**Background**

People who film on a phone while walking get shaky pictures. They need a handheld powered stabilizer that keeps the phone steady while the hand moves, works at arm's length or standing alone on a table, and travels in a bag every day. It sells to ordinary phone users, who won't balance or adjust anything before filming.

**Goals**

- Steady the phone about all three axes, each free to turn at least 300 degrees.
- Hold phones 65 to 83 mm wide, 7 to 10 mm thick and 130 to 300 g. Press on their edges with no more than 25 N, and keep hold when shaken at 3 g.
- Add at least 180 mm of reach when wanted.
- Stand unaided on a level table with a 300 g phone, also at full reach.
- Run 8 hours on a charge with the phone held still.
- Let the thumb aim, zoom, record and change mode without a new grip, and give the forefinger a control of its own.

**Constraints**

- Packed size at most 210 x 115 x 45 mm, without the phone holder if that comes off.
- Whatever folds above the handle resists with at least 0.4 N m at every angle, so that it doesn't flop.
- Mass at most 460 g with the holder, without the phone.
- Charges at 5 V, 2 A through a standard USB-C port.
- Accepts a 1/4-20 UNC photo screw (ISO 1222) reaching 5.5 mm into the underside.
- Used at 0 to 40 °C, indoors and outdoors in dry weather; carried among lint and dust. Rain resistance isn't required.
- 300,000 a year, to sell at about 100 euros, so the factory cost must stay under 35 euros.

## Design

**What the phone asks of the motors**

A 300 g phone weighs 3 N. With about 30 g of holder, a 3 g shake makes that 9.7 N. The steady load matters more, because every millimetre between the phone's centre and a motor's axis costs current all day. I choose bought 28 x 12 mm hollow-shaft motors, good for 0.022 N m at 1.5 W and 0.04 N m at peak.

A holder with one fixed jaw is the cheap choice. Set for the middle of 65 to 83 mm, it leaves the widest phone 4.5 mm off centre, which in portrait loads the tilt motor with 0.3 x 9.81 x 0.0045 = 0.013 N m. That is 0.6 of the rating, so about 0.36 x 1.5 = 0.54 W. Electronics and a balanced phone take 0.85 W, and the 8.5 Wh pack would last 6.1 hours instead of 8. So both jaws move, tied together by a rocker, and the user only sets the phone's middle on the holder by eye. Even that is an adjustment, and 7 mm off lengthwise costs 0.3 x 9.81 x 0.007 = 0.021 N m, nearly the whole rating; whether users will do it has to be asked of the buyer.

Three motors stand in series: pan on the handle, then roll, then tilt behind the phone. The wires run through the hollow shafts. Slip rings would allow endless turning, but they cost money on three axes and nobody asks for it. A 22 degree lug on each seat meets an 8 degree lug on each cup, which leaves 330 degrees and keeps the wires from being twisted off.

**Reach and legs inside one handle**

The packed length of 210 mm rules out a single sliding tube. It needs 180 mm of stroke plus 18 mm of guides, and a handle round 198 mm of tube leaves too little for the pan motor and arm. Two stages with 121.5 mm tubes each give 121.5 - 12 - 6 = 103.5 mm, so 207 mm in all from a 141 mm handle. The tubes are stainless, 14 x 12, 11 x 9 and 8 x 6 mm with 0.5 mm walls. Their flat sides carry the pan torque, which round tubes would not.

Acetal guides run with 0.05 mm a side. Over the full width that is 0.1 mm, against a root-sum-square scatter of 0.075 mm from tube faces held to 0.025 and guide walls to 0.04. Bowed steel leaves take up the play and have to hold each stage, as the whole gimbal and phone weigh 7 N. A hold of about 15 N needs them squeezed by some 0.3 mm; a squeeze of only 0.04 would hold about 15 x 0.04 / 0.3 = 2 N, and the rod would sink. The gap is 1 mm, so the leaves are ordered 1 + 0.3 = 1.3 mm high when free; the model shows them squeezed between the tubes. Their hold and stress are to be tested.

A separate screw-on tripod would be one more thing to pack and would occupy the photo thread. Instead three legs ride on a hub that slides down the rod, and spread by 72 degrees. Their feet touch at a radius of about 13.5 + 92 sin 72° = 101 mm. In aluminium the three legs weigh 14 g; in steel they would be 40 g, which would use up half of what the mass limit leaves. The battery, 17 x 9 x 102 mm, lies in front of the rod under a nylon cradle that keeps the sliding hub off it.

At the rod's top the head leans on a friction wrist: four greased faces under 750 N at about 3 mm radius and a coefficient of 0.13 give 1.2 N m. I estimate that a 300 g phone, with the holder, motors and arms, makes 0.49 kg some 0.12 m from the pivot, which asks for 0.49 x 9.81 x 0.12 = 0.58.

**A fold that goes past flat**

Open, the two arms bend 60 degrees one way. Packed, they lie parallel the other way, so the fold must turn 240 degrees. One pivot at the arms' inner faces could do it, but each 11 mm deep end would need cutting back by 11 tan 30° = 6.4 mm, and all the wires would bend 240 degrees at one spot. I use a zinc link with two pivots 8.5 mm apart, 120 degrees each. The arms' inner faces lie 3.5 mm from their pivots, so 1.5 mm remains between them when shut.

Each arm ends in a hardened steel leaf. Disc springs press a cam plate's points into dimples at both ends of travel, and ribs on the link stop the leaf there. With the handle upright, the phone's weight presses the leaves onto the open stops. Packed, a lug behind the roll motor's cup sits in a pocket of the handle and locks pan and roll.

**Getting the phone on and off**

The holder comes off, so it adds nothing to the packed size. A latch would hold well but needs a moving catch and a release. Four 6 x 2 mm magnets between two steel plates should pull with about 55 N, against 9.7 N at 3 g. A spigot carries the weight, and two sloping keys lead the holder round into place.

The jaw springs have a rate near 1.27 N/mm. Allowing for the 25 degree lips on thin and thick phones, they press with about 6 N at 65 mm and 20 N at 83 mm.

**One thumb, one finger**

The thumb controls are concentric: joystick in the middle, a ring of four keys round it, and a 34 mm sprung zoom wheel outside. The forefinger's trigger is at the back, above a bulge for the middle finger.

**Making 300,000**

At this volume tools are cheap per piece, and the cost target settles most materials. Handle shells and controls are moulded in PC-ABS (the key ring in polycarbonate), with draft and cored bosses. Arms, motor mount and the holder's body and plate are moulded in 30% glass-filled nylon, half as dense as aluminium and without machining, apart from a few slanted holes. Their wire channels stay open to the mould and get bonded covers. Base, hub, link, rod head and rocker are small, loaded and intricate, so they are zinc die castings. Leaves, jaws and flat plates are stamped, each from sheet of one thickness; the cam plate, with its points, is metal injection moulded. The acetal guides are split into halves so that their pegs lie in the mould's pull. Motors, cells, switches, joystick, magnets, plungers and screws are catalogue parts. A spring maker bends the rod's leaves to order.

**Putting it together**

The front shell takes wheel, key board, key ring, bezel and main board. The tubes are nested with their guides; the wrist and pan motor are pinned on top; battery, cradle and tripod follow, then the base. Trigger, its board and this whole rod unit go into the rear shell. The front shell closes over them, and two shell screws and three base screws hold it all. Feet and grip follow. The arms, already joined by the hinge, are screwed to the pan rotor. The last leads are soldered through an open window, the unit is tested, and only then are the pan cap and the covers of the pan and roll arms bonded; the tilt arm's cover is already on.

**Checking against the brief**

The stop that the wrist still needs and the better balance about the roll axis are not yet in the model that follows, and they hold up the release.

- Turning: met for the motors, 330 degrees on each axis. But the roll axis stands only 56 degrees from the pan axis, and the lens 10 degrees off square to the roll axis, so the lens can nod only about 56 - 10 = 46 degrees up and 56 + 10 = 66 down from square to the pan axis. That is 112 degrees, not 300; is it enough for the buyer? How steady the picture is remains to be tested.
- Phones: met. The jaws open from 60 to 86.5 mm on an 8 mm phone; a 10 mm one loses 4 tan 25° = 1.9 mm, which leaves 84.6.
- Edge force: met by calculation, at most about 20 N across the phone, or 20 / cos 25° = 22 N square to the lips, against 25.
- Shake at 3 g: to be tested. The magnets have margin; a heavy, narrow phone sliding lengthwise under 6 N jaws is the doubtful case. The lips also wedge it onto the back pads, so its 8.8 N needs a friction coefficient of 8.8 / (2 x 6.6 + 2 x 2.8) = 0.47; if the pads give less, the springs must press harder at 65 mm.
- Reach: to be tested. The travel is 207 mm, and by calculation the leaves hold 15 N against a weight of 7 N, which is 15 / 7 = 2.1 times as much.
- Standing: missed with the head leaned right over; otherwise to be tested, as the leaves have to keep the rod out. I expect it to tip at about 7 degrees with the rod out and the arms turned to the rear, at about 6 with them turned the worst way (the common centre then lies some 40 mm inside the line between two feet and 380 mm up), and at 2 or less with the head leaned right over. It is for level tables. Even there a nudge could bring it down, so the wrist must stop short of that last lean. The angle has to be worked out: small enough for the table, yet large enough for the rod held out by hand.
- Running time: missed by calculation with phones above about 210 g; with lighter ones to be tested. A balanced phone would give 8.5 / 0.85 = 10 hours. But the phone's centre lies 9.3 mm in front of the roll axis, which at 300 g makes 0.3 x 9.81 x 0.0093 x cos 34° x cos 12° = 0.022 N m. I estimate that the parts behind offset 0.007 of that. The other 0.015 costs (0.015 / 0.022)² x 1.5 = 0.7 W, which leaves 8.5 / 1.55 = 5.5 hours. Before release the tilt motor and phone must sit further back on the tilt arm, or a counterweight go behind them.
- Controls: met in layout; thumb reach to be tested.
- Packed size: met, about 183 x 102 x 37 mm against 210 x 115 x 45.
- Fold resistance: missed toward the stop over the last 9 degrees before either end, where the cam's points slide into their dimples and draw the fold home; otherwise to be tested. The snap keeps the arms at their ends, but the buyer has to accept it. Disc springs 0.4 mm thick would press with 200 N between the ends and drag with only about 0.27 N m. The 0.5 mm ones press with 330 N, which by calculation gives 0.27 x 330 / 200 = 0.45. To leave either end the fold needs from 0.6 up to 0.65 x 330 / 200 = 1.07 N m, stiff for the hand but below the wrist's 1.2. The drag, the feel, the cam's wear and the wrist's hold against that release are to be tested.
- Mass: met. The specified mass is 373 g; my piece-by-piece estimate is nearer 412 g. Both are under 460.
- Photo thread: met. Its blind end lies 6.7 mm above the underside, and the screw reaches 5.5.
- USB-C: the opening has room for a standard socket and plug; charging at 5 V, 2 A is to be tested.
- Temperature and dust: to be tested. Rims overlap but nothing is sealed.
- Cost: not costed; a priced parts list has to show the 35 euros before tools are ordered. Moulded arms, wire stops instead of slip rings, and catalogue motors serve it.

The pan motor's load is nearly balanced. The roll motor stands 75.3 mm out from the pan axis, and the phone 106 mm back along a roll axis that rises 34 degrees. So a 300 g phone with its holder and tilt motor, about 370 g, lies 106 cos 34° - 75.3 = 12.6 mm past the pan axis. I estimate that 100 g of arms, hinge and roll motor lie some 63 mm out on the other side. The centre of all 490 g is then (100 x 63 - 370 x 12.6) / 490 = 3 mm beside the axis and about as much in front, or some 5 mm off. With the axis leaned 20 degrees the motor needs 0.49 x 9.81 x 0.005 x sin 20° = 0.008 N m, against a steady rating of 0.022.

One more weak spot remains: the bonded covers make repair difficult. Whether clips can replace the glue is still to be settled.

design.py (build123d, millimetres) builds the pieces and their assembly, and ends with product, the parts list, where each made piece names the folder of its shop programs. Its other words: bodies: what moves as one, the first standing still; joins: how the copies of a body hold; joints: a tree, each at 0 in the pose drawn; stops: copies that meet at the end of a range; loops: pins that close a linkage; followers: pushed along until they touch; springs: their two ends; cables: drawn only; order: each copy with the way it comes from, and how far; show: about six seconds of the product at work; stands: false if it is held, hung or bolted down; along: threaded on before the wire is fixed; window: a spring in windows of both bodies; prop: only held or worked on; yearly: how many are made in a year; spec: the ratings, loads, sizes and flows of such a product; turn: leaves its place by turning; aside: pushed off its place meanwhile; tolerances: datums, sizes and fits that matter, by piece. Part 1 of 3:

FILE: design.py
"""Folding three-axis phone gimbal with extension rod, tripod and magnetic clamp."""
from functools import cache
from math import asin, atan2, cos, degrees, radians, sin, sqrt, tan

from build123d import *


ADD, CUT, KEEP = Mode.ADD, Mode.SUBTRACT, Mode.INTERSECT
UP = (Align.CENTER, Align.CENTER, Align.MIN)
DRAFT, WALL, SKIN, GAP = 1, 1.5, 1.2, 0.2  # degrees; walls, covers and running play
PILOT, CLEAR, HEAD_ROOM, BOSS_D = 1.35, 1.9, 3.5, 3.8  # for the 1.7 mm screws
BOARD_T, DRIVER_T, SOCKET_T = 1, 0.8, 2.3  # boards and their wire sockets

# Handle: z along it, the pad toward -y
HANDLE_L, HEEL_R, TOP_R, LEAN = 141, 17.25, 18, 11.5
BORE_R, LIP_T, LIP_H, LIP_Z, SEAM = 15.8, 0.95, 1.25, 45, 0.25
BULGE = [(96, 16), (98, 17.5), (100, 21), (102, 24.5), (104.5, 26), (108, 25), (112, 23.5), (118, 22.5), (124, 21.5), (131, 20.5), (138, 19), (146, 17)]  # height, depth
GRIP_Z, GRIP_Y, GRIP_PROUD, GRIP_BED = (10, 97), 4, 0.8, 17
POSTS = [(x, 131) for x in (-10.7, 10.7)]  # x, z of the shell screws
PINHOLE = (-7.8, 5.5)
TRIGGER_W, TRIGGER_L, TRIGGER_SEAT, TRIGGER_FACE = 10, 12, 17.5, 24
TRIGGER_SWITCH_H, TRIGGER_TRAVEL, KEY_TRAVEL = 5, 1, 0.25
TRIGGER_BOARD, TRIGGER_PEGS, TRIGGER_LANDS = (10, 23, 0.8), (-9.4, 9.4), (-2.6, 7)
LOCK_W, LOCK_Z, LOCK_L, LOCK_FLOOR = 8, 133, 9.5, 17.6  # the pocket in which the folded arm locks

# Pad: z forward from the handle's axis, y along the handle
PAD_Z, PAD_R, PAD_FACE, PAD_BLEND = 116, 16.7, 19.8, 4
PAD_FLOOR, PAD_BORE, NECK_R, NECK_TOP = 17.8, 15.25, 11.5, 22.2
WHEEL_R, WHEEL_FACE, WHEEL_RIBS, WHEEL_TURN = 17, 24.6, 60, 15
WHEEL_SPRING_D, WHEEL_WIRE, WHEEL_SPRING_L, WHEEL_TRACK, WHEEL_MAGNET, WHEEL_MAGNET_T = 2, 0.2, 7, 13.3, 135, 1.5
RING_R, BEZEL_R, WELL_R, PAD_TOP, CAP_D, STUD_PITCH = 16, 10.6, 8.1, 28.2, 11.6, 1.3
KEY_R, KEY_H, KEY_LIP, KEY_BOARD_R, BEZEL_FOOT, STICK_PIVOT = 12.3, 1.6, 26.35, 14.6, 18.8, 17.5
BEZEL_KEY, SHELL_GATE = 45, (-5.3, -7.6)  # the angle of the bezel's key; the place of the front shell's gate, behind the key board
BEZEL_SCREWS, MAIN_SCREWS = [(0, 7.6), (0, -7.6)], [(8, -8.3), (-8, 8.3)]
MAIN_Z, MAIN_R, MAIN_FLATS = 13.4, 15, (-12.3, 11)
MAIN_SHIFT = 1.2  # the board slides this far to bring its socket into the port
PORT_W, PORT_H, PORT_Z, PORT_FACE, LAMP_Z = 9.3, 3.5, 11.8, 16, 16.5  # clears a USB-C socket, mouth 8.34 x 2.56
KEY_BOARD_TOP = NECK_TOP + 0.8
BATTERY_SOCKET, BUS_SOCKET, TRIGGER_SOCKET, KEYS_SOCKET, KEY_BOARD_SOCKET = (2.2, -8.5), (-5.2, -7.8), (-3.2, -2.5), (7.3, 0), (-7, 0)

# Rod and battery
TUBES = [(14, 12, 4), (11, 9, 2.5), (8, 6, 1)]  # hard-drawn; width, depth, corner
TUBE_WALL, TUBE_L, ROD_Y, ROD_Z = 0.5, 121.5, 7, 8
SHOE_L, COLLAR_L, SHOE_T, SHOE_LIP, PEG_D, BRAKE_ROOM = 12, 6, 0.95, 1, 3.5, 9.6  # the guides run with 0.05 a side
TUBE_TOL, SHOE_TOL = 0.025, 0.04  # plus or minus, on each face of a drawn tube and on a guide's wall
BRAKE_W, BRAKE_T, BRAKE_BEND, BRAKE_SLOPE, BRAKE_H = 5, 0.25, 3, 10, 1.04  # drawn 0.04 higher than its gap of 1, so that it bears on both tubes; the free leaf is 1.3 high
BRAKE_LEG = (BRAKE_H - BRAKE_T - BRAKE_BEND * (1 - cos(radians(BRAKE_SLOPE)))) / sin(radians(BRAKE_SLOPE))
STAGE = TUBE_L - SHOE_L - COLLAR_L
WRIST_RISE, WRIST_R, WRIST_STOP, EAR_GAP, FRICTION_T = 5.1, 4.7, 5, 4.8, 0.4  # the pivot on which the head leans
TONGUE_W = EAR_GAP - 2 * FRICTION_T
TANG_W, TANG_L, TANG_PINS = 4.5, 16, (3.5, 13)  # down from the inner tube's top
GROOVE_W, GROOVE_FLOOR, GROOVE_BEND = 1.3, 1.3, 2.5  # the cable's way past the ears' pins
BATTERY, BATTERY_R, BATTERY_Z, TAPE, CRADLE_T = (17, 9, 102), 3.5, 12, (12, 1, 102), 0.9

# Tripod
LEG_ANGLES, FOOT_W, FOOT_H = (270, 30, 150), 11, 6
LEG_W, LEG_T, LEG_R, LEG_PIVOT, LEG_TAIL, SPREAD = 6, 3, 13.5, 92, 3.8, 72
PIN_D, PIN_L, FOOT_R, FOOT_SOLE, BARB_D, BARB_Z = 1.5, 10, 11, 1.8, 2, 4
HUB_RISE, HUB_H, HUB_BORE, RUNNER_L, BASE_T, LEDGE_R, LEDGE_H = 4.4, 6, 12.2, 30, 2.6, 14.8, 1.3
SOCKET_D, SOCKET_L, SOCKET_LIP, SOCKET_DEPTH = 8, 7, 0.7, 6
PLUNGER_D, PLUNGER_L, BALL_R, DETENT_D = 3, 4, 1.2, 1.7  # two balls drop into the rod's flanks and hold the tripod in with 6 N
DETENT_Z, DETENT_SINK = LEG_PIVOT + HUB_RISE + HUB_H / 2, BALL_R - sqrt(BALL_R ** 2 - DETENT_D ** 2 / 4)
BASE_SCREWS = [(-8.6, -9.9), (8.6, -9.9), (0, 13.1)]
PIVOT_OUT = FOOT_H - (LEG_T / 2 - (HEEL_R - LEG_R) * cos(radians(SPREAD))) / sin(radians(SPREAD))
HUB_STOP, HUB_TRAVEL = PIVOT_OUT + HUB_RISE - GAP, LEG_PIVOT - PIVOT_OUT + GAP  # the spread legs lift the hub off its stops

# Motors: z from the stator's feet toward the rotor
HOUSING_R, PAN_R, PAN_H, PAN_BASE, ROLL_CUP = 16.5, 18, 20, 3, 12.5
MOTOR_R, MOTOR_H, STATOR_PCD, ROTOR_PCD, DRIVER_R = 14, 12, 20, 19, 13
ROTOR_END, PAN_FLOOR, PAN_CAP_R = 3, 1.4, 15.8  # the rotor's end plate; the floor that it is screwed to, under a cap
SENSOR, SENSOR_Z, HALL_R = (10, 6, 1.5), 0.5, 5.3  # the ring magnet on each shaft gives 55 mT at its two Hall sensors
SEAT_FLOOR, SEAT_BACK, SEAT_RIM, CUP_RIM, CUP_CEILING = -3.5, -4.7, 3.3, 3.6, 14
SEAT_LUG, CUP_LUG, LUG_R, LUG_H, SLOT_W = 22, 8, 15.1, 2, 3  # stop lugs, degrees wide; wire slot
CUP_DRAFT = 6  # the tilt arm's two cups are out of square, and their cores draw at right angles
BUS_IN, BUS_OUT, FOLD_LANDS, PHASES = (0, 10.6), (0, 8), (4.4, 9.3), (-4.9, -0.9)  # solder lands on a driver board
LOCK_LUG, LOCK_LUG_Z = 5.7, 10  # the lug on the roll cup's back
PAN_RANGE, ROLL_RANGE, TILT_RANGE = (-210, 120), (-207, 123), (-99, 231)

# Arms and hinge: a knuckle has x along its arm, y along the pivot, z to the outside of the fold
SWING, LINK_AT, LINK_SLOPE, KNEE, FOLD = 12, (72.5, 24.8), 45, 30, 120
ARM_W, ARM_IN, ARM_OUT, ARM_EDGE, COVER_EDGE, FLANK_R, ARM_BLEND = 18, -3.5, 7.5, 3.5, 2.5, 20, 3
PITCH, LINK_R, LINK_W, CAP_R, CAP_IN, CAP_OUT = 8.5, 5.6, 11.8, 6.1, 7.2, 12.5
EAR_R, TOOTH_R, LEAF_T, LEAF_BEND, LEAF_Z, LEAF_X = 3.9, 5.6, 1, 1.5, -0.5, (7, 23.5)
LEAF_SCREWS, LEAF_PILOT, LEAF_CLEAR, PILOT_L = (11, 21), 1.6, 2.2, 5.5
SWITCH_X, MAGNET_X = 34, 28  # the fold switch lies in the pan arm, far from the motors' ring magnets, and its magnet in the roll arm
# Four discs in series press the cam's points into each leaf's dimples with 190 N, and with 330 N at the crest:
# a fold leaves either end at 0.6 to 1.07 N m, drags with 0.45 between, and snaps home over its last 9 degrees
WEAR_T, CAM_T, CAM_TRACK, DIMPLE_D, DIMPLE_H, CAM_RAMP, CAM_LIFT, FOLD_DISC_T = 0.3, 0.8, 2.75, 1.5, 0.2, 31, 0.25, 0.625
# Two nested pairs of discs squeeze the wrist's four greased steel faces with 750 N: 1.2 N m, twice what a phone of 300 g exerts
BOLT_D, BOLT_HOLE, BOLT_HEAD, BOLT_AF, NUT_H, DISC_T, DISCS, BOLT_THREAD = 3, 3.1, 1, 5.5, 2.4, 0.52, 4, 3.7
FOLD_GRIP = (LINK_W / 2 + LEAF_T + WEAR_T, LINK_W / 2 + LEAF_T + CAM_T + DISCS * FOLD_DISC_T)  # from the middle to the nut and to the head
WRIST_GRIP = (EAR_GAP / 2 + LEAF_T + FRICTION_T, EAR_GAP / 2 + LEAF_T + FRICTION_T + DISCS * DISC_T)
WRIST_HOLES = [(0, BOLT_HOLE), *[(-WRIST_RISE - z, PIN_D) for z in TANG_PINS]]
ROLL_AT, ROLL_RISE, REACH = (75.3, 66), 34, 106
TILT_FRONT, TILT_BACK, TILT_COVER_W, TILT_COVER_END = 8, 15.5, 15.5, 78
FLARE = [(78, 9.75, 8, 15.5), (81.5, 9.9, 7.7, 15.5), (85, 10.4, 6.6, 15.7), (88, 11.3, 4.4, 16.2), (90.5, 12.7, 1, 17), (92.7, 14, -3.5, 18), (95.3, 14.8, -8.3, 19)]  # x, half width, front, back
FLARE_ROOM = [(75, 4, 10.4, 12.4, 0.9), (82, 7, 9.8, 13.5, 1.7), (88, 7.3, 6.6, 14.6, 3), (96.5, 7.5, -3.5, 16.2, 4.5)]  # and corner radius
TILT_BASE, TILT_LEDGE, CHANNEL_W = 11, 9.4, 13
WIDEST, SPLIT = ARM_IN + COVER_EDGE, ARM_IN + SKIN  # where an arm is widest; the seam of the cover over its hollow

# Clamp: z forward from the mount's face, y along the jaws' travel
PHONE_L, PHONE_W, PHONE_T, PHONE_R = 148, 73, 8, 11
OPENING = (60, 86.5)  # for that thickness; under the slanted lips it takes phones 64 to 84 wide and 6.9 to 10 thick
JAW_W, JAW_T, JAW_BEND, JAW_FLAT, JAW_SLOPE, JAW_LIP, JAW_CORNER = 29, 1.5, 2, 2.2, 25, 11, 4
CLAMP_W, CLAMP_L, CLAMP_SPLIT, CLAMP_T, JAW_Z, SLIDER_W, TAIL_W, TAIL_L = 31, 63, 6.2, 8.6, 4.5, 20, 27, 4
JAW_SPRING_D, JAW_WIRE, PAD = 4.5, 0.6, (22, 9, 1, 3)
ROCKER_R, ROCKER_W, ROCKER_T, POST_D, ARM_X, ARM_END = 10.5, 4.2, 1.2, 2.4, 5.1, 3  # the rocker that keeps the jaws in step
POST_FOOT = 5.4  # the rocker's post carries both springs when one jaw is pulled
# Four N35 magnets of alternate poles pull with about 55 N. They lie between two steel plates, which keep their field from the Hall sensors;
# the back one is captive in the clamp, and holds them harder than the mount's
MAGNET_D, MAGNET_T, MAGNET_R, MAGNET_SINK, POLE_D, POLE_T, RECESS, KEY_W, KEY_FLANK = 6, 2, 6.5, 0.05, 25, 1.2, 2, 6, 35
MAGNET_Z = POLE_T - RECESS + MAGNET_SINK
CLAMP_SCREWS = [(x, y) for x in (-12.8, 12.8) for y in (-26.5, 26.5)]
JAW_RANGE = [(w - PHONE_W) / 2 for w in OPENING]
JAW_TAIL, SPRING_SEAT = POST_D / 2 - JAW_RANGE[0], CLAMP_L / 2 - WALL
JAW_TOP, JAW_NECK, JAW_SPRING_L = PHONE_W / 2 + 3.9, 0.5, SPRING_SEAT - JAW_TAIL - 1.7

# Wiring
WIRE, LAND, UNDER_MAIN = 0.4, DRIVER_T + 0.3, MAIN_Z - SOCKET_T
# Silicone sleeves in the head and the link, and a grommet in each driver board, grip the bus and keep its bending from the solder
# The bus is bonded into the head's sleeve with neutral-cure silicone, against the coil's pull
SLEEVE_D, SLEEVE_BORE, HEAD_SLEEVE_L, LINK_SLEEVE_L, TUNNEL_Z, SHAFT_BORE = 2, 1, 3, 14, 3.35, 3.5
SLACK = [(46, -3, 3.5), (39, 4, 3.5), (33, -2, 3.5), (27, 4, 3)]  # each fold draws 5 mm out of its arm
ROLL_SLACK = [(26, 2.5, 2.4), (28, -0.5, 2), (31, 0.5, 1.6)]  # the upper fold's loop, behind the roll motor's seat
ROUND_RIB = [(23, 3.8, 2.8), (9, 3.6, 2.8), (5.4, 0.3, 1.3)]  # the way past a leaf's rib into the link

# Where things stand
HANDLE = Pos(0, 0, (HEEL_R - 1) * sin(radians(LEAN)) + 1 - cos(radians(LEAN))) * Rot(-LEAN, 0, 0)
RIM = Pos(0, 0, HANDLE_L) * Rot(LEAN, 0, 0)
FACE = Pos(0, 0, PAD_Z) * Rot(90, 0, 0)
BACK = Pos(0, 0, PAD_Z) * Rot(-90, 0, 0)
PANEL, ROD = HANDLE * FACE, HANDLE * Pos(0, ROD_Y, ROD_Z)
LEGS = [HANDLE * Rot(0, 0, a) for a in LEG_ANGLES]
ARM_PLANE = HANDLE * RIM * Rot(0, 0, SWING)
HEAD, PAN = HANDLE * RIM * Pos(0, 0, PAN_BASE), ARM_PLANE * Pos(0, 0, PAN_BASE)
WRIST = ROD * Pos(0, 0, TUBE_L + WRIST_RISE)
TONGUE = (HEAD.inverse() * WRIST).position
HEAD_BACK = TONGUE.Z + WRIST_STOP
HEAD_SLEEVE = Pos(0, TONGUE.Y + WRIST_R + 1.3, HEAD_BACK)
HEAD_SEAT = RIM * Pos(0, 0, PAN_BASE + HEAD_BACK)
LINK = ARM_PLANE * Pos(LINK_AT[0], 0, LINK_AT[1]) * Rot(0, -LINK_SLOPE, 0)
LOWER, UPPER = (LINK * Rot(0, 0, a) * Pos(PITCH / 2, 0, 0) * Rot(0, -KNEE, 0) for a in (180, 0))
ROLL = ARM_PLANE * Pos(ROLL_AT[0], 0, ROLL_AT[1]) * Rot(0, ROLL_RISE - 90, 0) * Pos(0, 0, -SEAT_RIM)
MOUNT = Pos((ROLL * Pos(0, 0, SEAT_RIM + REACH)).position + (0, TILT_BASE, 0)) * Rot(-90, 0, 0)
TILT_TURN = degrees(atan2(sin(radians(ROLL_RISE)), cos(radians(ROLL_RISE)) * cos(radians(SWING))))
SKEW = degrees(asin(cos(radians(ROLL_RISE)) * sin(radians(SWING))))
TILT = MOUNT * Rot(0, 0, TILT_TURN)
ROLL_IN_TILT = Pos(0, 0, -TILT_BASE) * Rot(0, -90 - SKEW, 0) * Pos(0, 0, -SEAT_RIM - REACH)
ROLL_TURN = (ROLL.inverse() * TILT * ROLL_IN_TILT).orientation.Z
CLAMP = MOUNT * Pos(0, 0, SEAT_BACK - RECESS) * Rot(180, 0, 0)
JAWS = [CLAMP * Rot(0, 0, a) for a in (0, 180)]
LIP = Pos(0, JAW_TOP - JAW_BEND, JAW_Z + JAW_T + JAW_BEND + JAW_FLAT) * Rot(90 + JAW_SLOPE, 0, 0) * Pos(0, 0, -JAW_BEND)
LOWER_IN_PAN, UPPER_IN_ROLL = PAN.inverse() * LOWER, ROLL.inverse() * UPPER
WIRE_HOLE, WIRE_HOLE_L = Pos(PAN_R + 2.5, 0, 5) * Rot(0, -40, 0), 10.5  # from the pan arm's channel into its cup
STATOR_SCREWS = [Rot(0, 0, a) * Pos(STATOR_PCD / 2, 0) for a in (30, 150, 270)]
KEYS = [Rot(0, 0, a) * Pos(0, KEY_R, KEY_BOARD_TOP) for a in (0, 90, 180, 270)]
PAN_SCREWS = [Rot(0, 0, a) * Pos(ROTOR_PCD / 2, 0, MOTOR_H + PAN_FLOOR) for a in (45, 135, 225, 315)]
RIM_SCREWS = [Rot(0, 0, a) * Pos(HOUSING_R, 0, MOTOR_H - ROTOR_END / 2) * Rot(0, 90, 0) for a in (135, 225)]  # through a cup's back into its rotor
CAM = LINK * Rot(-90, 0, 0) * Pos(0, 0, LINK_W / 2 + LEAF_T)
ROLL_CUP_IN_TILT = ROLL_IN_TILT * Rot(0, 0, 180)
MAGNETS = [Rot(0, 0, a) * Pos(MAGNET_R, 0, MAGNET_Z) for a in (45, 135, 225, 315)]
DIMPLES = [Rot(0, 0, a) * Pos(CAM_TRACK, 0) for a in range(KNEE, 360, FOLD)]
PLUNGERS = [Pos(0, ROD_Y, DETENT_Z) * Rot(0, 0, a) * Pos(TUBES[0][0] / 2, 0) * Rot(0, 90, 0) for a in (0, 180)]
FLIP = Rot(180, 0, 0)


def boss(at, d, h, mode=ADD, taper=DRAFT):
    """A round boss or cored hole that narrows away from its root; a negative h points down."""
    with Locations(at), Locations(FLIP if h < 0 else Pos()):
        if taper:
            Cone(d / 2, d / 2 - abs(h) * tan(radians(taper)), abs(h), align=UP, mode=mode)
        else:
            Cylinder(d / 2, abs(h), align=UP, mode=mode)


def block(at, w, l, h, r=0, mode=ADD, taper=DRAFT):
    """The same with a rectangular plan and corners of radius r."""
    with BuildPart() as prism:
        with BuildSketch():
            SlotOverall(w, l) if abs(2 * r - l) < 1e-6 else RectangleRounded(w, l, r) if r else Rectangle(w, l)
        extrude(amount=abs(h))
        if taper:
            draft(prism.faces().filter_by(Plane.XY, reverse=True), Plane.XY, taper)
    with Locations(at), Locations(FLIP if h < 0 else Pos()):
        add(prism.part, mode=mode)


def sector(r0, r1, z0, z1, middle, width, mode=ADD):
    """A piece of a ring, width degrees long."""
    with BuildPart() as ring:
        with BuildSketch(Plane.XZ.rotated((0, 0, middle - width / 2))):
            Polygon((r0, z0), (r1, z0), (r1, z1), (r0, z1), align=None)
        revolve(revolution_arc=width)
    add(ring.part, mode=mode)


def oval(plane, a, b, fullness):
    """A section with half axes a and b: 0.55 is an ellipse, 1 nearly square."""
    quarters = [[(x * a, 0), (x * a, y * b * fullness), (x * a * fullness, y * b), (0, y * b)] for x, y in ((1, 1), (-1, 1), (-1, -1), (1, -1))]
    return plane * Face(Wire([Edge.make_bezier(*q) for q in quarters]))


# ---- handle

def barrel(grow=0):
    """The handle's cone, a little longer than the handle."""
    return Solid.make_cone(HEEL_R + grow, HEEL_R + grow + (TOP_R - HEEL_R) * 150 / HANDLE_L, 150)


@cache
def bulge(wall=0):
    """The swelling behind the pad, which carries the trigger and rests on the middle finger."""
    half, start = TOP_R - 0.7 - wall, BULGE[0][1]
    shift = lambda z: wall * min(max((106 - z) / 4, 0), 1)
    return Solid.make_loft([oval(Plane.XY.offset(z + shift(z)), half, deep - wall, 0.53 + 0.018 * (deep - start)).outer_wire() for z, deep in BULGE])


def grip_outline(grow=0):
    with BuildPart() as outline:
        with BuildSketch(Plane.YZ) as side:
            low, high = GRIP_Z[0] - grow, GRIP_Z[1] + grow
            Polygon((GRIP_Y - grow, low), (30, low), (30, high), (GRIP_Y - grow, high), align=None)
            fillet(side.vertices().group_by(Axis.X)[0], 9 + grow)
        extrude(amount=30, both=True)
    return outline.part


def foot_notches():
    """The notches in which the tripod's feet lie; the spread legs bear on their sloping roofs."""
    with BuildPart() as notches:
        for a in LEG_ANGLES:
            block(Rot(0, 0, a) * Pos(HEEL_R, 0), 8, FOOT_W + 0.5, FOOT_H + 2)
            block(Rot(0, 0, a) * Pos(HEEL_R, 0, FOOT_H) * Rot(0, 90 - SPREAD, 0), 10, FOOT_W + 1, 5, mode=CUT, taper=0)
    return notches.part

def base_block(x, y, top):
    """A block on the wall that takes a base screw and stops hub or rod."""
    with BuildPart() as lug:
        side = 1 if y > 0 else -1
        block(Pos(x, side * (BORE_R + 1), (BASE_T + top) / 2) * Rot(90, 0, 0), 4.4, top - BASE_T + 0.1, side * (BORE_R + 3.1) - y, taper=0.6)
        boss((0, 0, BASE_T), 2 * BORE_R + 1, top - BASE_T, KEEP, 0)
        boss((x, y, BASE_T), PILOT, top, CUT, 0)
    add(lug.part)


def spring_window(z0, z1):
    """Half of the room for the wheel's spring."""
    with BuildPart() as window:
        sector(WHEEL_TRACK - WHEEL_SPRING_D / 2 - 0.1, WHEEL_TRACK + WHEEL_SPRING_D / 2 + 0.5, z0, z1, 270, 70)
        block((0, -WHEEL_TRACK, z0), WHEEL_SPRING_L, 10, z1 - z0, mode=KEEP, taper=0)
    add(window.part, mode=CUT)


def port():
    """The USB-C port in its spot face, and the charge lamp's pinhole."""
    with BuildPart() as openings, Locations(FACE * Pos(PORT_FACE, 0, 0) * Rot(0, 90, 0)):
        block((-PORT_Z, 0, 0), 6.8, 12.6, 3, 2.9, taper=0)  # lets a USB-C plug's body of 12.35 x 6.5 come home
        block((-PORT_Z, 0, 0), PORT_H, PORT_W, -2.5, 1.5, taper=0)
        boss((-LAMP_Z, 0, 3), 1.2, -5, taper=0)
    return openings.part

def make_front_shell():
    with BuildPart() as shell:
        add(barrel())
        fillet(shell.edges().sort_by(Axis.Z)[0], 1)
        boss(FACE, 2 * PAD_R + 0.7, PAD_TOP)
        fillet(shell.edges(Select.LAST).filter_by(GeomType.BSPLINE), PAD_BLEND)
        split(bisect_by=Plane.XZ.offset(PAD_FACE), keep=Keep.BOTTOM)
        split(bisect_by=Plane.XZ.offset(SEAM))
        boss((0, 0, LEDGE_H), 2 * BORE_R, 150, CUT, 0)
        boss((0, 0, 0), 2 * LEDGE_R, LEDGE_H, CUT, 0)  # the base lies on this ledge
        with BuildPart(mode=CUT):  # step for the rear shell's lip
            boss((0, 0, LIP_Z - GAP), 2 * (BORE_R + LIP_T + 0.05), 150, taper=0)
            split(bisect_by=Plane.XZ.offset(LIP_H), keep=Keep.BOTTOM)
        with Locations(FACE):
            boss((0, 0, 0), 2 * PAD_BORE + 0.4, PAD_FLOOR, CUT, 0.6)
            sector(NECK_R - 1.3, NECK_R, PAD_FACE, NECK_TOP, 0, 360)
            sector(NECK_R - 0.5, NECK_R + 1.5, PAD_FACE, NECK_TOP - 0.4, 90, 10)  # the wheel's stop
            boss((*SHELL_GATE, PAD_FACE), 2.8, NECK_TOP - PAD_FACE)  # takes the gate
            spring_window(PAD_FACE - WHEEL_SPRING_D / 2, PAD_FACE)
            block((0, 0, PAD_FLOOR), 17.6, 11.2, PAD_FACE - PAD_FLOOR, 2.5, CUT, 0)  # passes joystick and key cable
            for x, y in BEZEL_SCREWS:
                block((x, y * 0.9, BEZEL_FOOT), BOSS_D, 5.4, PAD_FACE - BEZEL_FOOT, 1.5, CUT, 0)
                boss((x, y, PAD_FLOOR), CLEAR, PAD_FACE - PAD_FLOOR, CUT, 0)
            for x, y in MAIN_SCREWS:
                boss((x, y, PAD_FLOOR), BOSS_D, MAIN_Z + BOARD_T - PAD_FLOOR)
                boss((x, y, MAIN_Z + BOARD_T), PILOT, 4.5, CUT, 0)
            block((0, MAIN_FLATS[1] + 2.8, PAD_FLOOR + 0.5), 2.6, 4.6, -PAD_FLOOR - 0.5 - ROD_Y + TUBES[0][1] / 2, taper=0.6)  # holds the rod back
        add(port(), mode=CUT)
        with BuildPart():
            for x, z in POSTS:
                boss(Pos(x, -BORE_R, z) * Rot(-90, 0, 0), 4.7, BORE_R, taper=0.6)
                boss(Pos(x, 0, z) * Rot(90, 0, 0), 1.65, 8, CUT, 0.5)
            ledge = (HEAD_SEAT * Pos(0, 0.1 - LUG_R, 0)).position.Z
            block(Pos(0, -BORE_R - 0.3, ledge - 0.6) * Rot(-90, 0, 0), 4, 1.2, 3, taper=0.6)  # seats the head, so that the pan cup clears the rim
            boss((0, 0, 0), 2 * BORE_R + 1, 150, KEEP, 0)
        for x, y in BASE_SCREWS[:2]:
            base_block(x, y, HUB_STOP)
        boss(Pos(PINHOLE[0], -BORE_R - 2, PINHOLE[1]) * Rot(-90, 0, 0), 1.3, 3.4, CUT, 0)
        block(RIM, 80, 80, 20, mode=CUT, taper=0)
        add(foot_notches(), mode=CUT)
    return shell.part


def handle_room(into=0):
    """The inside of the rear shell, grown into its wall."""
    return Solid.make_cylinder(BORE_R + into, 150, Plane.XY.offset(LEDGE_H)) + bulge(1.8 - into)


def make_rear_shell():
    tube_w, tube_back, tube_top = TUBES[0][0], ROD_Y + TUBES[0][1] / 2, ROD_Z + TUBE_L
    inward = lambda x, z, y=BORE_R + 1: Pos(x, y, z) * Rot(90, 0, 0)
    with BuildPart() as shell:
        add(barrel())
        fillet(shell.edges().sort_by(Axis.Z)[0], 1)
        with BuildPart(mode=CUT):  # recess for the grip
            add(grip_outline(0.1))
            boss((0, 0, 0), 2 * GRIP_BED, HANDLE_L, CUT, 0)
        add(bulge())
        split(bisect_by=Plane.XZ, keep=Keep.BOTTOM)
        with BuildPart():  # lip along the seam
            boss((0, 0, LIP_Z), 2 * (BORE_R + LIP_T), HANDLE_L - LIP_Z - 2, taper=0)
            block(inward(0, 75, 0), 40, 150, LIP_H, mode=KEEP, taper=0)
        add(handle_room(), mode=CUT)
        boss((0, 0, 0), 2 * LEDGE_R, LEDGE_H, CUT, 0)  # the base lies on this ledge
        with BuildPart():
            for z in (ROD_Z + 12, ROD_Z + TUBE_L / 2):  # bed for the rod
                block(inward(0, z), 10, 1.2, BORE_R + 1 - tube_back)
            for z, w, h in ((tube_top + 6, 1.5, 15.4), (tube_top + 1, 6, 1.6)):  # seat for the head and hooks over the rod's rim
                block(inward(0, z, 22), w, h, 22.7 - tube_back, taper=0.6)
            for side in (-1, 1):
                block(inward(side * (tube_w / 2 + 0.2), tube_top + 0.2, 22), 2, 3, 25 - ROD_Y, taper=0.6)
            block(inward(0, tube_top - 4.7, tube_back), tube_w + 0.1, 10, 12, mode=CUT, taper=-0.6)
            block(HEAD_SEAT, 50, 50, 10, mode=CUT, taper=0)
            for side in (-1, 1):  # cheeks beside the rod, which also stop the hub
                block(inward(side * (tube_w / 2 + 0.8), HUB_STOP - 1.95), 1.6, 4, 5.4, taper=0.6)
            block(inward(0, ROD_Z - 1.8), 4, 2, BORE_R + 2.2 - ROD_Y, taper=0.6)  # a fork grips the coiled cable's foot
            block(inward(0, ROD_Z - 1.8, ROD_Y + 0.6), 0.9, 3, 2, mode=CUT, taper=-2)
            for x, z in POSTS:
                boss(inward(x, z, 22), 7.5, 22, taper=0.6)
            block(BACK * Pos(0, 0, TRIGGER_SEAT), TRIGGER_W + 3, TRIGGER_L + 3, 8, 4.5, taper=-DRAFT)  # seat for the trigger's flange
            block(BACK * Pos(0, 0, TRIGGER_SEAT), 3, 2 * TRIGGER_PEGS[1], 8, taper=-DRAFT)
            for y in TRIGGER_PEGS:  # posts hold the trigger's board against the rod
                boss(BACK * Pos(0, y, 26), 3.2, tube_back + TRIGGER_BOARD[2] - 26)
                boss(BACK * Pos(0, y, tube_back + TRIGGER_BOARD[2]), 1.5, 0.1 - TRIGGER_BOARD[2], taper=0)
            block(inward(0, LOCK_Z, 22), LOCK_W + 3.2, LOCK_L + 2.8, 22 + WALL - LOCK_FLOOR, 2)
            block(inward(0, tube_top - 2.2, 22), 1.4, 2, 21 - tube_back, taper=0.6)  # ties the upper post to the head's seat
            add(handle_room(0.6), mode=KEEP)
        block(inward(0, LOCK_Z, LOCK_FLOOR), LOCK_W + 0.2, LOCK_L, -6, 0.5, CUT, -DRAFT)
        base_block(*BASE_SCREWS[2], ROD_Z)
        boss((*BASE_SCREWS[2], BASE_T), PILOT, ROD_Z - BASE_T, CUT, 0)
        for x, z in POSTS:
            boss(inward(x, z, 22), 4.6, 22 - WALL, CUT, 0.6)
            boss(inward(x, z, WALL), 2.2, WALL, CUT, 0)
        block(BACK * Pos(0, 0, TRIGGER_SEAT), TRIGGER_W + 0.4, TRIGGER_L + 0.4, 10, 3.2, CUT, -DRAFT)
        block(RIM, 80, 80, 20, mode=CUT, taper=0)
        add(foot_notches(), mode=CUT)
    return shell.part


def make_grip():
    with BuildPart() as grip:
        add(barrel(GRIP_PROUD))
        add(grip_outline(), mode=KEEP)
        fillet(grip.faces().filter_by(GeomType.CONE).sort_by(SortBy.AREA)[-1].outer_wire().edges(), 0.5)
        boss((0, 0, 0), 2 * GRIP_BED, HANDLE_L, CUT, 0)
    return grip.part


def make_trigger():
    with BuildPart() as key:
        block((0, 0, TRIGGER_SEAT), TRIGGER_W, TRIGGER_L, TRIGGER_FACE - TRIGGER_SEAT, 3)
        fillet(key.edges().group_by(Axis.Z)[-1], 1.2)
        block((0, 0, TRIGGER_SEAT), TRIGGER_W + 2, TRIGGER_L + 2, -1, 4, taper=0)
        block((0, 0, TRIGGER_SEAT - 1), TRIGGER_W - 2 * SKIN, TRIGGER_L - 2 * SKIN, TRIGGER_FACE - TRIGGER_SEAT - 0.3, 1.8, CUT)
        block((0, 0, TRIGGER_FACE - 1), 1.3, 5.4, ROD_Y + TUBES[0][1] / 2 + TRIGGER_BOARD[2] + TRIGGER_SWITCH_H + 1 - TRIGGER_FACE)  # presses the button, then lands on the switch
    return key.part


def make_zoom_wheel():
    back, lip = PAD_FACE + 0.1, NECK_TOP - GAP
    with BuildPart() as wheel:
        with BuildSketch(Plane.XY.offset(back)):
            Circle(WHEEL_R)
        extrude(amount=WHEEL_FACE - back, taper=DRAFT)
        with PolarLocations(WHEEL_R + 0.1, WHEEL_RIBS):
            boss((0, 0, WHEEL_FACE), 1.2, back + 0.6 - WHEEL_FACE, CUT)
        boss((0, 0, WHEEL_FACE), 2 * (KEY_BOARD_R + 0.4), lip - WHEEL_FACE, CUT)
        boss((0, 0, back), 2 * (NECK_R + GAP), 3, CUT, 0)
        sector(NECK_R, NECK_R + 1.8, back, lip, 90, 10 + 2 * WHEEL_TURN, CUT)
        spring_window(back, PAD_FACE + WHEEL_SPRING_D / 2 + 0.1)
        boss(Rot(0, 0, WHEEL_MAGNET) * Pos(WHEEL_TRACK + 0.3, 0, lip), 2.05, -WHEEL_MAGNET_T, CUT, 0)
    return wheel.part


def make_key_ring():
    """Of smoked polycarbonate: it looks black, and the status lamps shine through it."""
    lip, rim = KEY_LIP, KEY_LIP - 1
    with BuildPart() as ring:
        with BuildSketch(Plane.XZ) as section:
            with BuildLine():
                Polyline((BEZEL_R + GAP, PAD_TOP), (BEZEL_R + GAP, lip), (WELL_R + 1.5, lip), (WELL_R + 1.5, lip - 1), (BEZEL_R + 1.4, lip - 1),
                         (BEZEL_R + 1.5, lip), (RING_R - 1.4, rim), (RING_R, rim), (RING_R, rim + 0.8))
                RadiusArc((RING_R, rim + 0.8), (BEZEL_R + GAP, PAD_TOP), -14)
            make_face()
        revolve()
        for key in KEYS:
            boss(key * Pos(0, 0, KEY_H), 2, lip - KEY_BOARD_TOP - KEY_H, taper=0)
        sector(WELL_R, BEZEL_R + 1.5, lip - 1, lip, BEZEL_KEY, 14, CUT)  # for the bezel's key and the gate mark on it
    return ring.part


def make_bezel():
    rim = PAD_TOP - 1.5
    with BuildPart() as bezel:
        with BuildSketch(Plane.XZ):
            Polygon((4, KEY_BOARD_TOP), (WELL_R + 1.2, KEY_BOARD_TOP), (WELL_R + 1.3, rim), (BEZEL_R, rim), (BEZEL_R, PAD_TOP), (BEZEL_R - 0.4, PAD_TOP),
                    (WELL_R, rim + 0.2), (WELL_R - 0.1, KEY_BOARD_TOP + 1), (4, KEY_BOARD_TOP + 1), align=None)
        revolve()
        sector(WELL_R + 1, BEZEL_R, KEY_LIP - 1, rim, BEZEL_KEY, 11)  # keeps the key ring from turning, and takes the gate
        for x, y in BEZEL_SCREWS:
            boss((x, y, KEY_BOARD_TOP + 0.9), BOSS_D - 0.1, BEZEL_FOOT - KEY_BOARD_TOP - 0.9)
            boss((x, y, BEZEL_FOOT), PILOT, 4.5, CUT, 0)
    return bezel.part


def make_stick_cap():
    base = PAD_TOP - 2.8
    with BuildPart() as cap:
        with BuildSketch(Plane.XZ) as section:
            Polygon((0, PAD_TOP - 0.3), (CAP_D / 2 - 1, PAD_TOP), (CAP_D / 2, PAD_TOP), (CAP_D / 2 + 0.1, base + 1), (CAP_D / 2 + 0.6, base + 0.5), (CAP_D / 2 + 0.6, base),
                    (CAP_D / 2 - 1.1, base), (CAP_D / 2 - 1.2, PAD_TOP - 1.4), (0, PAD_TOP - 1.4), align=None)
            fillet(section.vertices().group_by(Axis.Y)[-1].sort_by(Axis.X)[-1], 0.6)
        revolve()
        for ring in (1, 2, 3):  # studs for the thumb
            with PolarLocations(ring * STUD_PITCH, 6 * ring):
                boss((0, 0, PAD_TOP - 0.4), 0.9, 0.3 + 0.08 * ring, taper=25)
        boss((0, 0, PAD_TOP - 1.4), 4.4, -4.8)
        boss((0, 0, PAD_TOP - 6.2), 2.1, 4, CUT, 0)
    return cap.part


def make_main_board():
    bottom, top = MAIN_FLATS
    with BuildPart() as board:
        with BuildSketch():
            Circle(MAIN_R)
            with Locations((MAIN_SHIFT, 0)):
                Circle(MAIN_R, mode=KEEP)
            with Locations((0, (top + bottom) / 2)):
                Rectangle(3 * MAIN_R, top - bottom, mode=KEEP)
            with Locations(*MAIN_SCREWS):
                Circle(CLEAR / 2, mode=CUT)
        extrude(amount=BOARD_T)
    return board.part


def make_key_board():
    with BuildPart() as board:
        with BuildSketch():
            Circle(KEY_BOARD_R)
            Circle(4, mode=CUT)
            with Locations(*BEZEL_SCREWS):
                Circle(BOSS_D / 2, mode=CUT)
            with Locations(SHELL_GATE):
                Circle(1.2, mode=CUT)  # clears the shell's gate mark
        extrude(amount=KEY_BOARD_TOP - NECK_TOP)
    return board.part


def make_trigger_board():
    with BuildPart() as board:
        block((0, 0, 0), *TRIGGER_BOARD, 1, taper=0)
        for y in TRIGGER_PEGS:
            boss((0, y, 0), 1.6, TRIGGER_BOARD[2], CUT, 0)
    return board.part


def make_cradle():
    """Shields the battery and the bus beside it from the sliding tripod."""
    w, depth, length = BATTERY
    rim = Pos(0, depth / 2 + TAPE[1], length / 2) * Rot(90, 0, 0)
    with BuildPart() as cradle:
        for wall, shift, mode in ((CRADLE_T, 0, ADD), (0, 1, CUT)):
            with BuildPart(mode=mode) as trough:
                block(rim * Pos(0, shift), w + 0.2 + 2 * wall, length + 0.3 + 2 * (wall + shift), depth + TAPE[1] + wall, taper=0.6)
                fillet(trough.edges().filter_by(Axis.Z).group_by(Axis.Y)[0], BATTERY_R + wall)
        block(rim * Pos(1.3 - w / 2, -length / 2), 2.4, 4, 2, mode=CUT)
        block(rim * Pos(BATTERY_SOCKET[0], PAD_Z + BATTERY_SOCKET[1] - BATTERY_Z - length / 2, depth), 7.5, 7, 3, 1, CUT, -3)  # clears the main board's battery socket
    return cradle.part


# ---- rod and tripod: inside the handle

def tube_holes(stage):
    """Height, direction and diameter of the holes for shoes, collars, the tripod's detent and the ears' pins."""
    shoe, collar = (SHOE_L / 2, 0, PEG_D), (TUBE_L - COLLAR_L / 2, 90, PEG_D)
    return [[collar, (DETENT_Z - ROD_Z, 0, DETENT_D)], [shoe, collar], [shoe, *[(TUBE_L - z, 0, PIN_D) for z in TANG_PINS]]][stage]


def make_tube(stage):
    w, l, r = TUBES[stage]
    with BuildPart() as tube:
        with BuildSketch(Plane.XY.offset(TUBE_L)):
            RectangleRounded(w, l, r)
            offset(amount=-TUBE_WALL, mode=CUT)
        extrude(amount=SHOE_LIP * (stage == 2) - TUBE_L)
        for z, angle, d in tube_holes(stage):
            boss(Rot(0, 0, angle) * Pos(-w, 0, z) * Rot(0, 90, 0), d, 2 * w, CUT, 0)
    return tube.part


def glide_bore(stage, shoe):
    """Width, depth and corner of a guide's bore; a shoe's halves lie on the tube's narrow sides."""
    w, l, r = TUBES[stage]
    inside = TUBE_WALL + SHOE_T
    return (l, w, r) if shoe else (w - 2 * inside, l - 2 * inside, r - inside)


def make_glide(stage, shoe):
    """Half a shoe round that tube's foot, with windows for the brakes, or half a stop collar in its mouth."""
    (w, l, r), length = glide_bore(stage, shoe), SHOE_L if shoe else COLLAR_L
    with BuildPart() as half:
        block((0, 0, -length / 2), w + 2 * SHOE_T, l + 2 * SHOE_T, length, r + SHOE_T, taper=0)
        block((0, 0, length / 2), w, l, SHOE_LIP * (stage == 2) - length, r, CUT, 0)
        top, bottom = (half.faces().sort_by(Axis.Z)[n] for n in (-1, 0))
        chamfer((top.outer_wire() if shoe else bottom.inner_wires()[0]).edges(), 0.2)  # leads the tubes together
        if stage == 1 and shoe:  # the tube lands on the handle's stop, and the shoe stays clear
            split(bisect_by=Plane.XY.offset(GAP - length / 2))
        if stage == 2:  # a lip keeps the coiled cable off the tube's edge
            block((0, 0, -length / 2), w - 1.4, l - 1.4, SHOE_LIP, 1.5, CUT, 0)
        if shoe:
            block((0, 0, -BRAKE_ROOM / 2), 2 * w, BRAKE_W + 0.3, BRAKE_ROOM, mode=CUT, taper=0)
        split(bisect_by=Plane.XZ.offset(-0.4 if shoe else -1.1), keep=Keep.BOTTOM)
        boss(Pos(0, l / 2 + SHOE_T * (not shoe)) * Rot(90 if shoe else -90, 0, 0), PEG_D - 0.1, TUBE_WALL - 0.05, taper=0)
    return half.part


def make_rod_brake():
    """A bowed leaf, one leg flat: its tips stand on one tube and its crown rubs in the next."""
    with BuildPart() as leaf:
        with BuildSketch(Plane.YZ):
            Rectangle(BRAKE_W, BRAKE_T, align=(Align.CENTER, Align.MIN))
        extrude(amount=-BRAKE_LEG)
        revolve(leaf.faces().sort_by(Axis.X)[-1], Axis((0, 0, -BRAKE_BEND), (0, 1, 0)), 2 * BRAKE_SLOPE)
        extrude(leaf.faces().sort_by(Axis.X)[-1], BRAKE_LEG)
    return leaf.part


def wrist_outline():
    """An ear of the wrist and its tang, about the pivot; the head's back meets one flat upright and the other at a right angle to the rod."""
    on_head = lambda along, up: tuple(Vector(along, up).rotate(Axis.Z, LEAN))[:2]
    shoulder, tip = 0.5 - WRIST_RISE, -WRIST_RISE - TANG_L
    with BuildSketch() as ear:
        with BuildLine():
            Polyline((-WRIST_R, 0), (-WRIST_STOP, -3), (-WRIST_STOP, shoulder), (-TANG_W / 2, shoulder), (-TANG_W / 2, tip), (TANG_W / 2, tip), (TANG_W / 2, shoulder),
                     (WRIST_R, shoulder), (WRIST_R, 0), on_head(4.7, WRIST_STOP), on_head(3, WRIST_STOP), on_head(0, WRIST_R))
            RadiusArc(on_head(0, WRIST_R), (-WRIST_R, 0), -WRIST_R)
        make_face()
        fillet(ear.vertices().filter_by_position(Axis.Y, tip, shoulder), 0.5)
    return ear.sketch


def make_wrist_ear():
    with BuildPart() as ear:
        extrude(wrist_outline(), LEAF_T, dir=(0, 0, 1))
        for y, d in WRIST_HOLES:
            boss((0, y, 0), d, LEAF_T, CUT, 0)
    return ear.part


def make_friction_plate():
    """Lies on each side of each ear; its flat bears on the head's back, so that it turns with the head."""
    with BuildPart() as plate:
        with BuildSketch() as outline:
            Circle(WRIST_R)
            Rectangle(2 * WRIST_R, WRIST_STOP, align=(Align.CENTER, Align.MIN))
            fillet(outline.vertices().group_by(Axis.Y)[-1], 0.5)
            Circle(BOLT_HOLE / 2, mode=CUT)
        extrude(amount=FRICTION_T)
    return plate.part


def spacer_groove():
    middle = -WRIST_RISE - TANG_L / 2 - 0.5
    with BuildPart() as groove:
        block(Pos(0, middle, 0) * Rot(0, -90, 0), GROOVE_W, TANG_L + 2, 5, taper=-DRAFT)
        block((GROOVE_BEND + 1 - GROOVE_FLOOR, middle - TANG_L / 2, -GROOVE_W), 2 * GROOVE_BEND + 2, 2 * TANG_L, 2 * GROOVE_W, GROOVE_BEND, CUT, 0)  # the floor, rounded toward the wrist
    return groove.part


def make_ear_spacer():
    """Lies between the tangs; the cable slides in its groove, clear of the tube's edge, so that the coil gives what the leaning wrist draws."""
    with BuildPart() as spacer:
        block((0, -WRIST_RISE - TANG_L / 2 - 0.5, -EAR_GAP / 2), TUBES[2][1] - 2 * TUBE_WALL - 0.2, TANG_L - 1, EAR_GAP, 0.5, taper=0.6)
        add(spacer_groove(), mode=CUT)
        for y, d in WRIST_HOLES[1:]:
            boss((0, y, -EAR_GAP / 2), d + 0.1, EAR_GAP, CUT, 0)
    return spacer.part

def make_base():
    """Its rim lies on the shells' ledge, which takes the push of the spread legs' tails."""
    with BuildPart() as base:
        boss((0, 0, LEDGE_H), 2 * BORE_R - 0.2, BASE_T - LEDGE_H, taper=2)
        boss((0, 0, LEDGE_H), 2 * LEDGE_R - 0.2, -LEDGE_H, taper=2)
        for a in LEG_ANGLES:
            notch = Rot(0, 0, a) * Pos(FOOT_R + 4.8, 0)
            block(notch, 10, FOOT_W + 0.4, BASE_T, 0.5, CUT, 0)
            with BuildSketch(Plane(notch * Rot(90, 0, 0)), mode=Mode.PRIVATE) as ramp:  # leads the foot home
                Polygon((-5 - LEDGE_H, 0), (-5, 0), (-5, LEDGE_H), align=None)
            extrude(ramp.sketch, FOOT_W / 2 + 0.2, both=True, mode=CUT)
            with BuildPart():  # the spread leg's tail bears on this
                block(Rot(0, 0, a) * Pos(FOOT_R - 1.6, 0, BASE_T), 2.6, LEG_W, PIVOT_OUT, 0.4)
                split(bisect_by=Plane(Rot(0, 0, a) * Pos(LEG_R, 0, PIVOT_OUT) * Rot(0, 90 - SPREAD, 0) * Pos(0, 0, -LEG_T / 2)), keep=Keep.BOTTOM)
        boss((0, 0, BASE_T), SOCKET_D + 3, SOCKET_LIP + SOCKET_L - BASE_T, taper=2)
        for side in (-1, 1):  # these hold the rod's foot back
            block((side * 5.3, ROD_Y - TUBES[0][1] / 2 - 0.8, BASE_T), 2.4, 2.6, ROD_Z + 3 - BASE_T, 0.6)
        boss((0, 0, 0), SOCKET_D - 1.2, SOCKET_LIP, CUT, 0)
        boss((0, 0, SOCKET_LIP), SOCKET_D, SOCKET_L, CUT, -0.5)
        for x, y in BASE_SCREWS:
            block(Pos(x, y) * Rot(0, 0, degrees(atan2(y, x))) * Pos(HEAD_ROOM / 2, 0), 2 * HEAD_ROOM, HEAD_ROOM, 1.5, HEAD_ROOM / 2, CUT, 2)
            boss((x, y, 0), CLEAR, BASE_T, CUT, 0)
    return base.part


def make_hub(drilled=True):
    outer, lug, (w, l, r) = BORE_R - GAP, HUB_RISE + 2.2, TUBES[0]
    with BuildPart() as hub:
        boss((0, 0, HUB_RISE), 2 * outer, HUB_H)
        with BuildPart():
            for a in LEG_ANGLES:
                for side in (-1, 1):
                    block(Rot(0, 0, a) * Pos(LEG_R + 0.6, side * (LEG_W / 2 + 1.1), HUB_RISE), 5, 2, -lug)
            boss((0, 0, HUB_RISE), 2 * outer, -lug, KEEP)
        boss((0, 0, HUB_RISE), 2 * HUB_BORE, HUB_H, CUT, -2)
        block((0, ROD_Y + 5, HUB_RISE), w + 0.6, 14, HUB_H, mode=CUT, taper=-DRAFT)  # open round the rod
        with BuildPart():  # two runners hug the rod's flanks, so that a pull on one foot can't cock the hub
            for side in (-1, 1):
                block((side * (w / 2 + 0.7), ROD_Y, HUB_RISE), 4, l - 1, RUNNER_L, 0.5, taper=0.6)
                block((side * (w / 2 + 3.5), ROD_Y, HUB_RISE), 4, l - 3, HUB_H)
            block((0, ROD_Y, HUB_RISE), w + 0.2, l + 0.2, RUNNER_L, r + 0.1, CUT, -0.6)
            boss((0, 0, HUB_RISE), 2 * outer, RUNNER_L, KEEP)
        if drilled:
            for a in LEG_ANGLES:
                boss(Rot(0, 0, a) * Pos(LEG_R, 6) * Rot(90, 0, 0), PIN_D, 12, CUT, 0)
            for plunger in PLUNGERS:
                boss(Pos(0, 0, -LEG_PIVOT) * plunger, PLUNGER_D, 10, CUT, 0)
    return hub.part


def make_leg():
    with BuildPart() as leg:
        block((0, 0, LEG_TAIL), LEG_T, LEG_W, FOOT_SOLE - LEG_PIVOT - LEG_TAIL, taper=0)
        boss(Pos(0, LEG_W) * Rot(90, 0, 0), PIN_D, 2 * LEG_W, CUT, 0)
        boss(Pos(-LEG_T, 0, BARB_Z - LEG_PIVOT) * Rot(0, 90, 0), BARB_D, 2 * LEG_T, CUT, 0)
    return leg.part


def make_foot():
    with BuildPart() as foot:
        boss((0, 0, 0), 2 * HEEL_R, FOOT_H - GAP, taper=0.6)
        fillet(foot.edges().sort_by(Axis.Z)[0], 1)
        block((FOOT_R + 5, 0, 0), 10, FOOT_W, FOOT_H, 0.6, KEEP, 0.6)
        block(Pos(FOOT_R, 0, FOOT_H - GAP) * Rot(0, -55, 0) * Pos(0, 0, -0.6), 6, 2 * FOOT_W, 3, mode=CUT, taper=0)  # a ramp leads it past the base
        block((LEG_R, 0, FOOT_SOLE), LEG_T - 0.4, LEG_W - 0.4, FOOT_H, mode=CUT, taper=0)
        for side in (-1, 1):  # barbs snap into the leg's hole
            boss(Pos(LEG_R + side * LEG_T / 2, 0, BARB_Z) * Rot(0, -90 * side, 0), BARB_D - 0.1, 0.7, taper=10)
        block((HEEL_R, 0, FOOT_H), 2.2, 7, -1.4, 0.5, CUT)  # a ledge for the fingernail that pulls the tripod out
    return foot.part


# ---- motor seats and arms

def stator_seat(stop):
    """Hollows a housing for a driver board and a stator on three pillars, and adds the lug that stops the cup's lug at that angle."""
    boss((0, 0, SEAT_RIM), 2 * MOTOR_R + 0.5, SEAT_FLOOR - SEAT_RIM, CUT)
    sector(MOTOR_R + 0.25, LUG_R, SEAT_RIM, SEAT_RIM + LUG_H, stop + (SEAT_LUG + CUP_LUG) / 2, SEAT_LUG)
    for screw in STATOR_SCREWS:
        boss(screw * Pos(0, 0, SEAT_FLOOR), 4.2, -DRIVER_T - SEAT_FLOOR)
        block(screw * Pos(2.3, 0, SEAT_FLOOR), 4.6, 2.6, -DRIVER_T - SEAT_FLOOR - 0.3)  # ties the pillar to the wall
        boss(screw * Pos(0, 0, -DRIVER_T), 2.2, SEAT_BACK + DRIVER_T, CUT, 0)


@cache
def rotor_pocket(pan=False):
    """The room for a rotor in its cup; the stop lug is at 180 degrees."""
    lug = 2 * MOTOR_R * tan(radians(CUP_LUG / 2))
    with BuildPart() as room:
        if pan:
            boss(Rot(0, 0, 180) * Pos(0, 0, 0.4 - PAN_BASE), 2 * PAN_R - 3.6, MOTOR_H + PAN_BASE - 0.4)
            for start in (30, 210):  # ribs centre the rotor
                with PolarLocations(PAN_R - 1.5, 5, start, 150):
                    block((0, 0, MOTOR_H), 2 * (PAN_R - 1.5 - MOTOR_R), 1.4, SEAT_RIM + LUG_H + 0.5 - MOTOR_H, mode=CUT, taper=0.6)
            block((-PAN_R + 1.5, 0, MOTOR_H), 2 * (PAN_R - 1.5 - MOTOR_R), lug + 0.1, CUP_RIM - MOTOR_H, mode=CUT, taper=0.6)
        else:  # all the draft is at the front, so that the screws draw the rotor into a straight seat at the back
            flare = (MOTOR_H - CUP_RIM) * tan(radians(CUP_DRAFT)) / 2
            for z, grow in ((MOTOR_H, 0), (CUP_RIM, flare)):
                with BuildSketch(Plane.XY.offset(z)), Locations((grow, 0)):
                    Circle(MOTOR_R + 0.03 + grow)
            loft()
            boss((0, 0, MOTOR_H), 2 * MOTOR_R - 3, CUP_CEILING - MOTOR_H, taper=CUP_DRAFT)
            boss((0, 0, CUP_RIM + LUG_H), 2 * LUG_R + 0.55, -LUG_H, taper=-CUP_DRAFT)  # the track of the seat's stop lug
            block((-MOTOR_R - 2, 0, MOTOR_H), 3.8, lug + 0.2, CUP_RIM - MOTOR_H, mode=CUT, taper=0.6)
            for y in (-ROTOR_PCD / 2, ROTOR_PCD / 2):
                boss((0, y, MOTOR_H), 3.6, 4, CUT, -CUP_DRAFT)
                boss((0, y, MOTOR_H), 1.95, -1.6, CUT, CUP_DRAFT)
    return room.part


def countersunk(at, d, depth):
    """A clear hole for an M2 screw, sunk at 90 degrees to that diameter."""
    boss(at, d, 1.1 - d / 2, CUT, 45)
    boss(at, 2.2, -depth, CUT, 0)


def hinge_room(knuckle):
    """What the link and its caps need at an arm's end, open toward the cover."""
    link = knuckle * Rot(0, KNEE, 0) * Pos(-PITCH / 2, 0, 0)
    with BuildPart() as room:
        block(link * Pos(0, 40, 0) * Rot(90, 0, 0), PITCH + 2 * (CAP_R + GAP), 2 * (CAP_R + GAP), 80, CAP_R + GAP, taper=0)
        for x in (-PITCH / 2, PITCH / 2):
            block(Pos((link * Pos(x, 0, 0)).position), 2 * (CAP_R + GAP) + 0.02, 80, -30, taper=-DRAFT)
    return room.part


def hinge_end(knuckle, channel, drilled):
    """Hollows an arm but for the rib that its leaf is screwed to, and shapes its end round the link."""
    web = LEAF_Z + LEAF_T
    with BuildPart() as room:
        add(channel)
        with BuildPart(mode=CUT):
            block(Pos((knuckle * Pos(sum(LEAF_SCREWS) / 2, 0, 3)).position + (0, 0, 8)), LEAF_SCREWS[1] - LEAF_SCREWS[0] + 5.8, 4.6, -14, 2.1)
            split(bisect_by=Plane(knuckle * Pos(0, 0, web)))
    add(room.part, mode=CUT)
    for x in LEAF_SCREWS if drilled else ():
        boss(knuckle * Pos(x, 0, web), LEAF_PILOT, PILOT_L, CUT, 0)
    add(hinge_room(knuckle), mode=CUT)
    block(knuckle * Rot(0, KNEE, 0) * Pos(GAP - PITCH / 2, 0, 0) * Rot(0, -90, 0), 60, 60, 30, mode=CUT, taper=0)


def arm_bar(inset, start):
    """The pan arm's section drawn along the arm; with an inset, its channel."""
    half, low, top = ARM_W / 2 - inset, ARM_IN - inset, ARM_OUT - inset
    lean = lambda z: half - (z - WIDEST) * tan(radians(DRAFT))
    with BuildPart() as bar:
        with BuildSketch(Plane(LOWER_IN_PAN * Plane.YZ.offset(start).location)) as section:
            Polygon((-lean(low), low), (lean(low), low), (lean(top), top), (-lean(top), top), align=None)
            fillet(section.vertices().group_by(Axis.Y)[-1], ARM_EDGE - 1.5 * inset)
            if not inset:
                fillet(section.vertices().group_by(Axis.Y)[0], COVER_EDGE)
        extrude(amount=LINK_AT[0] - 10 - start)
    return bar.part
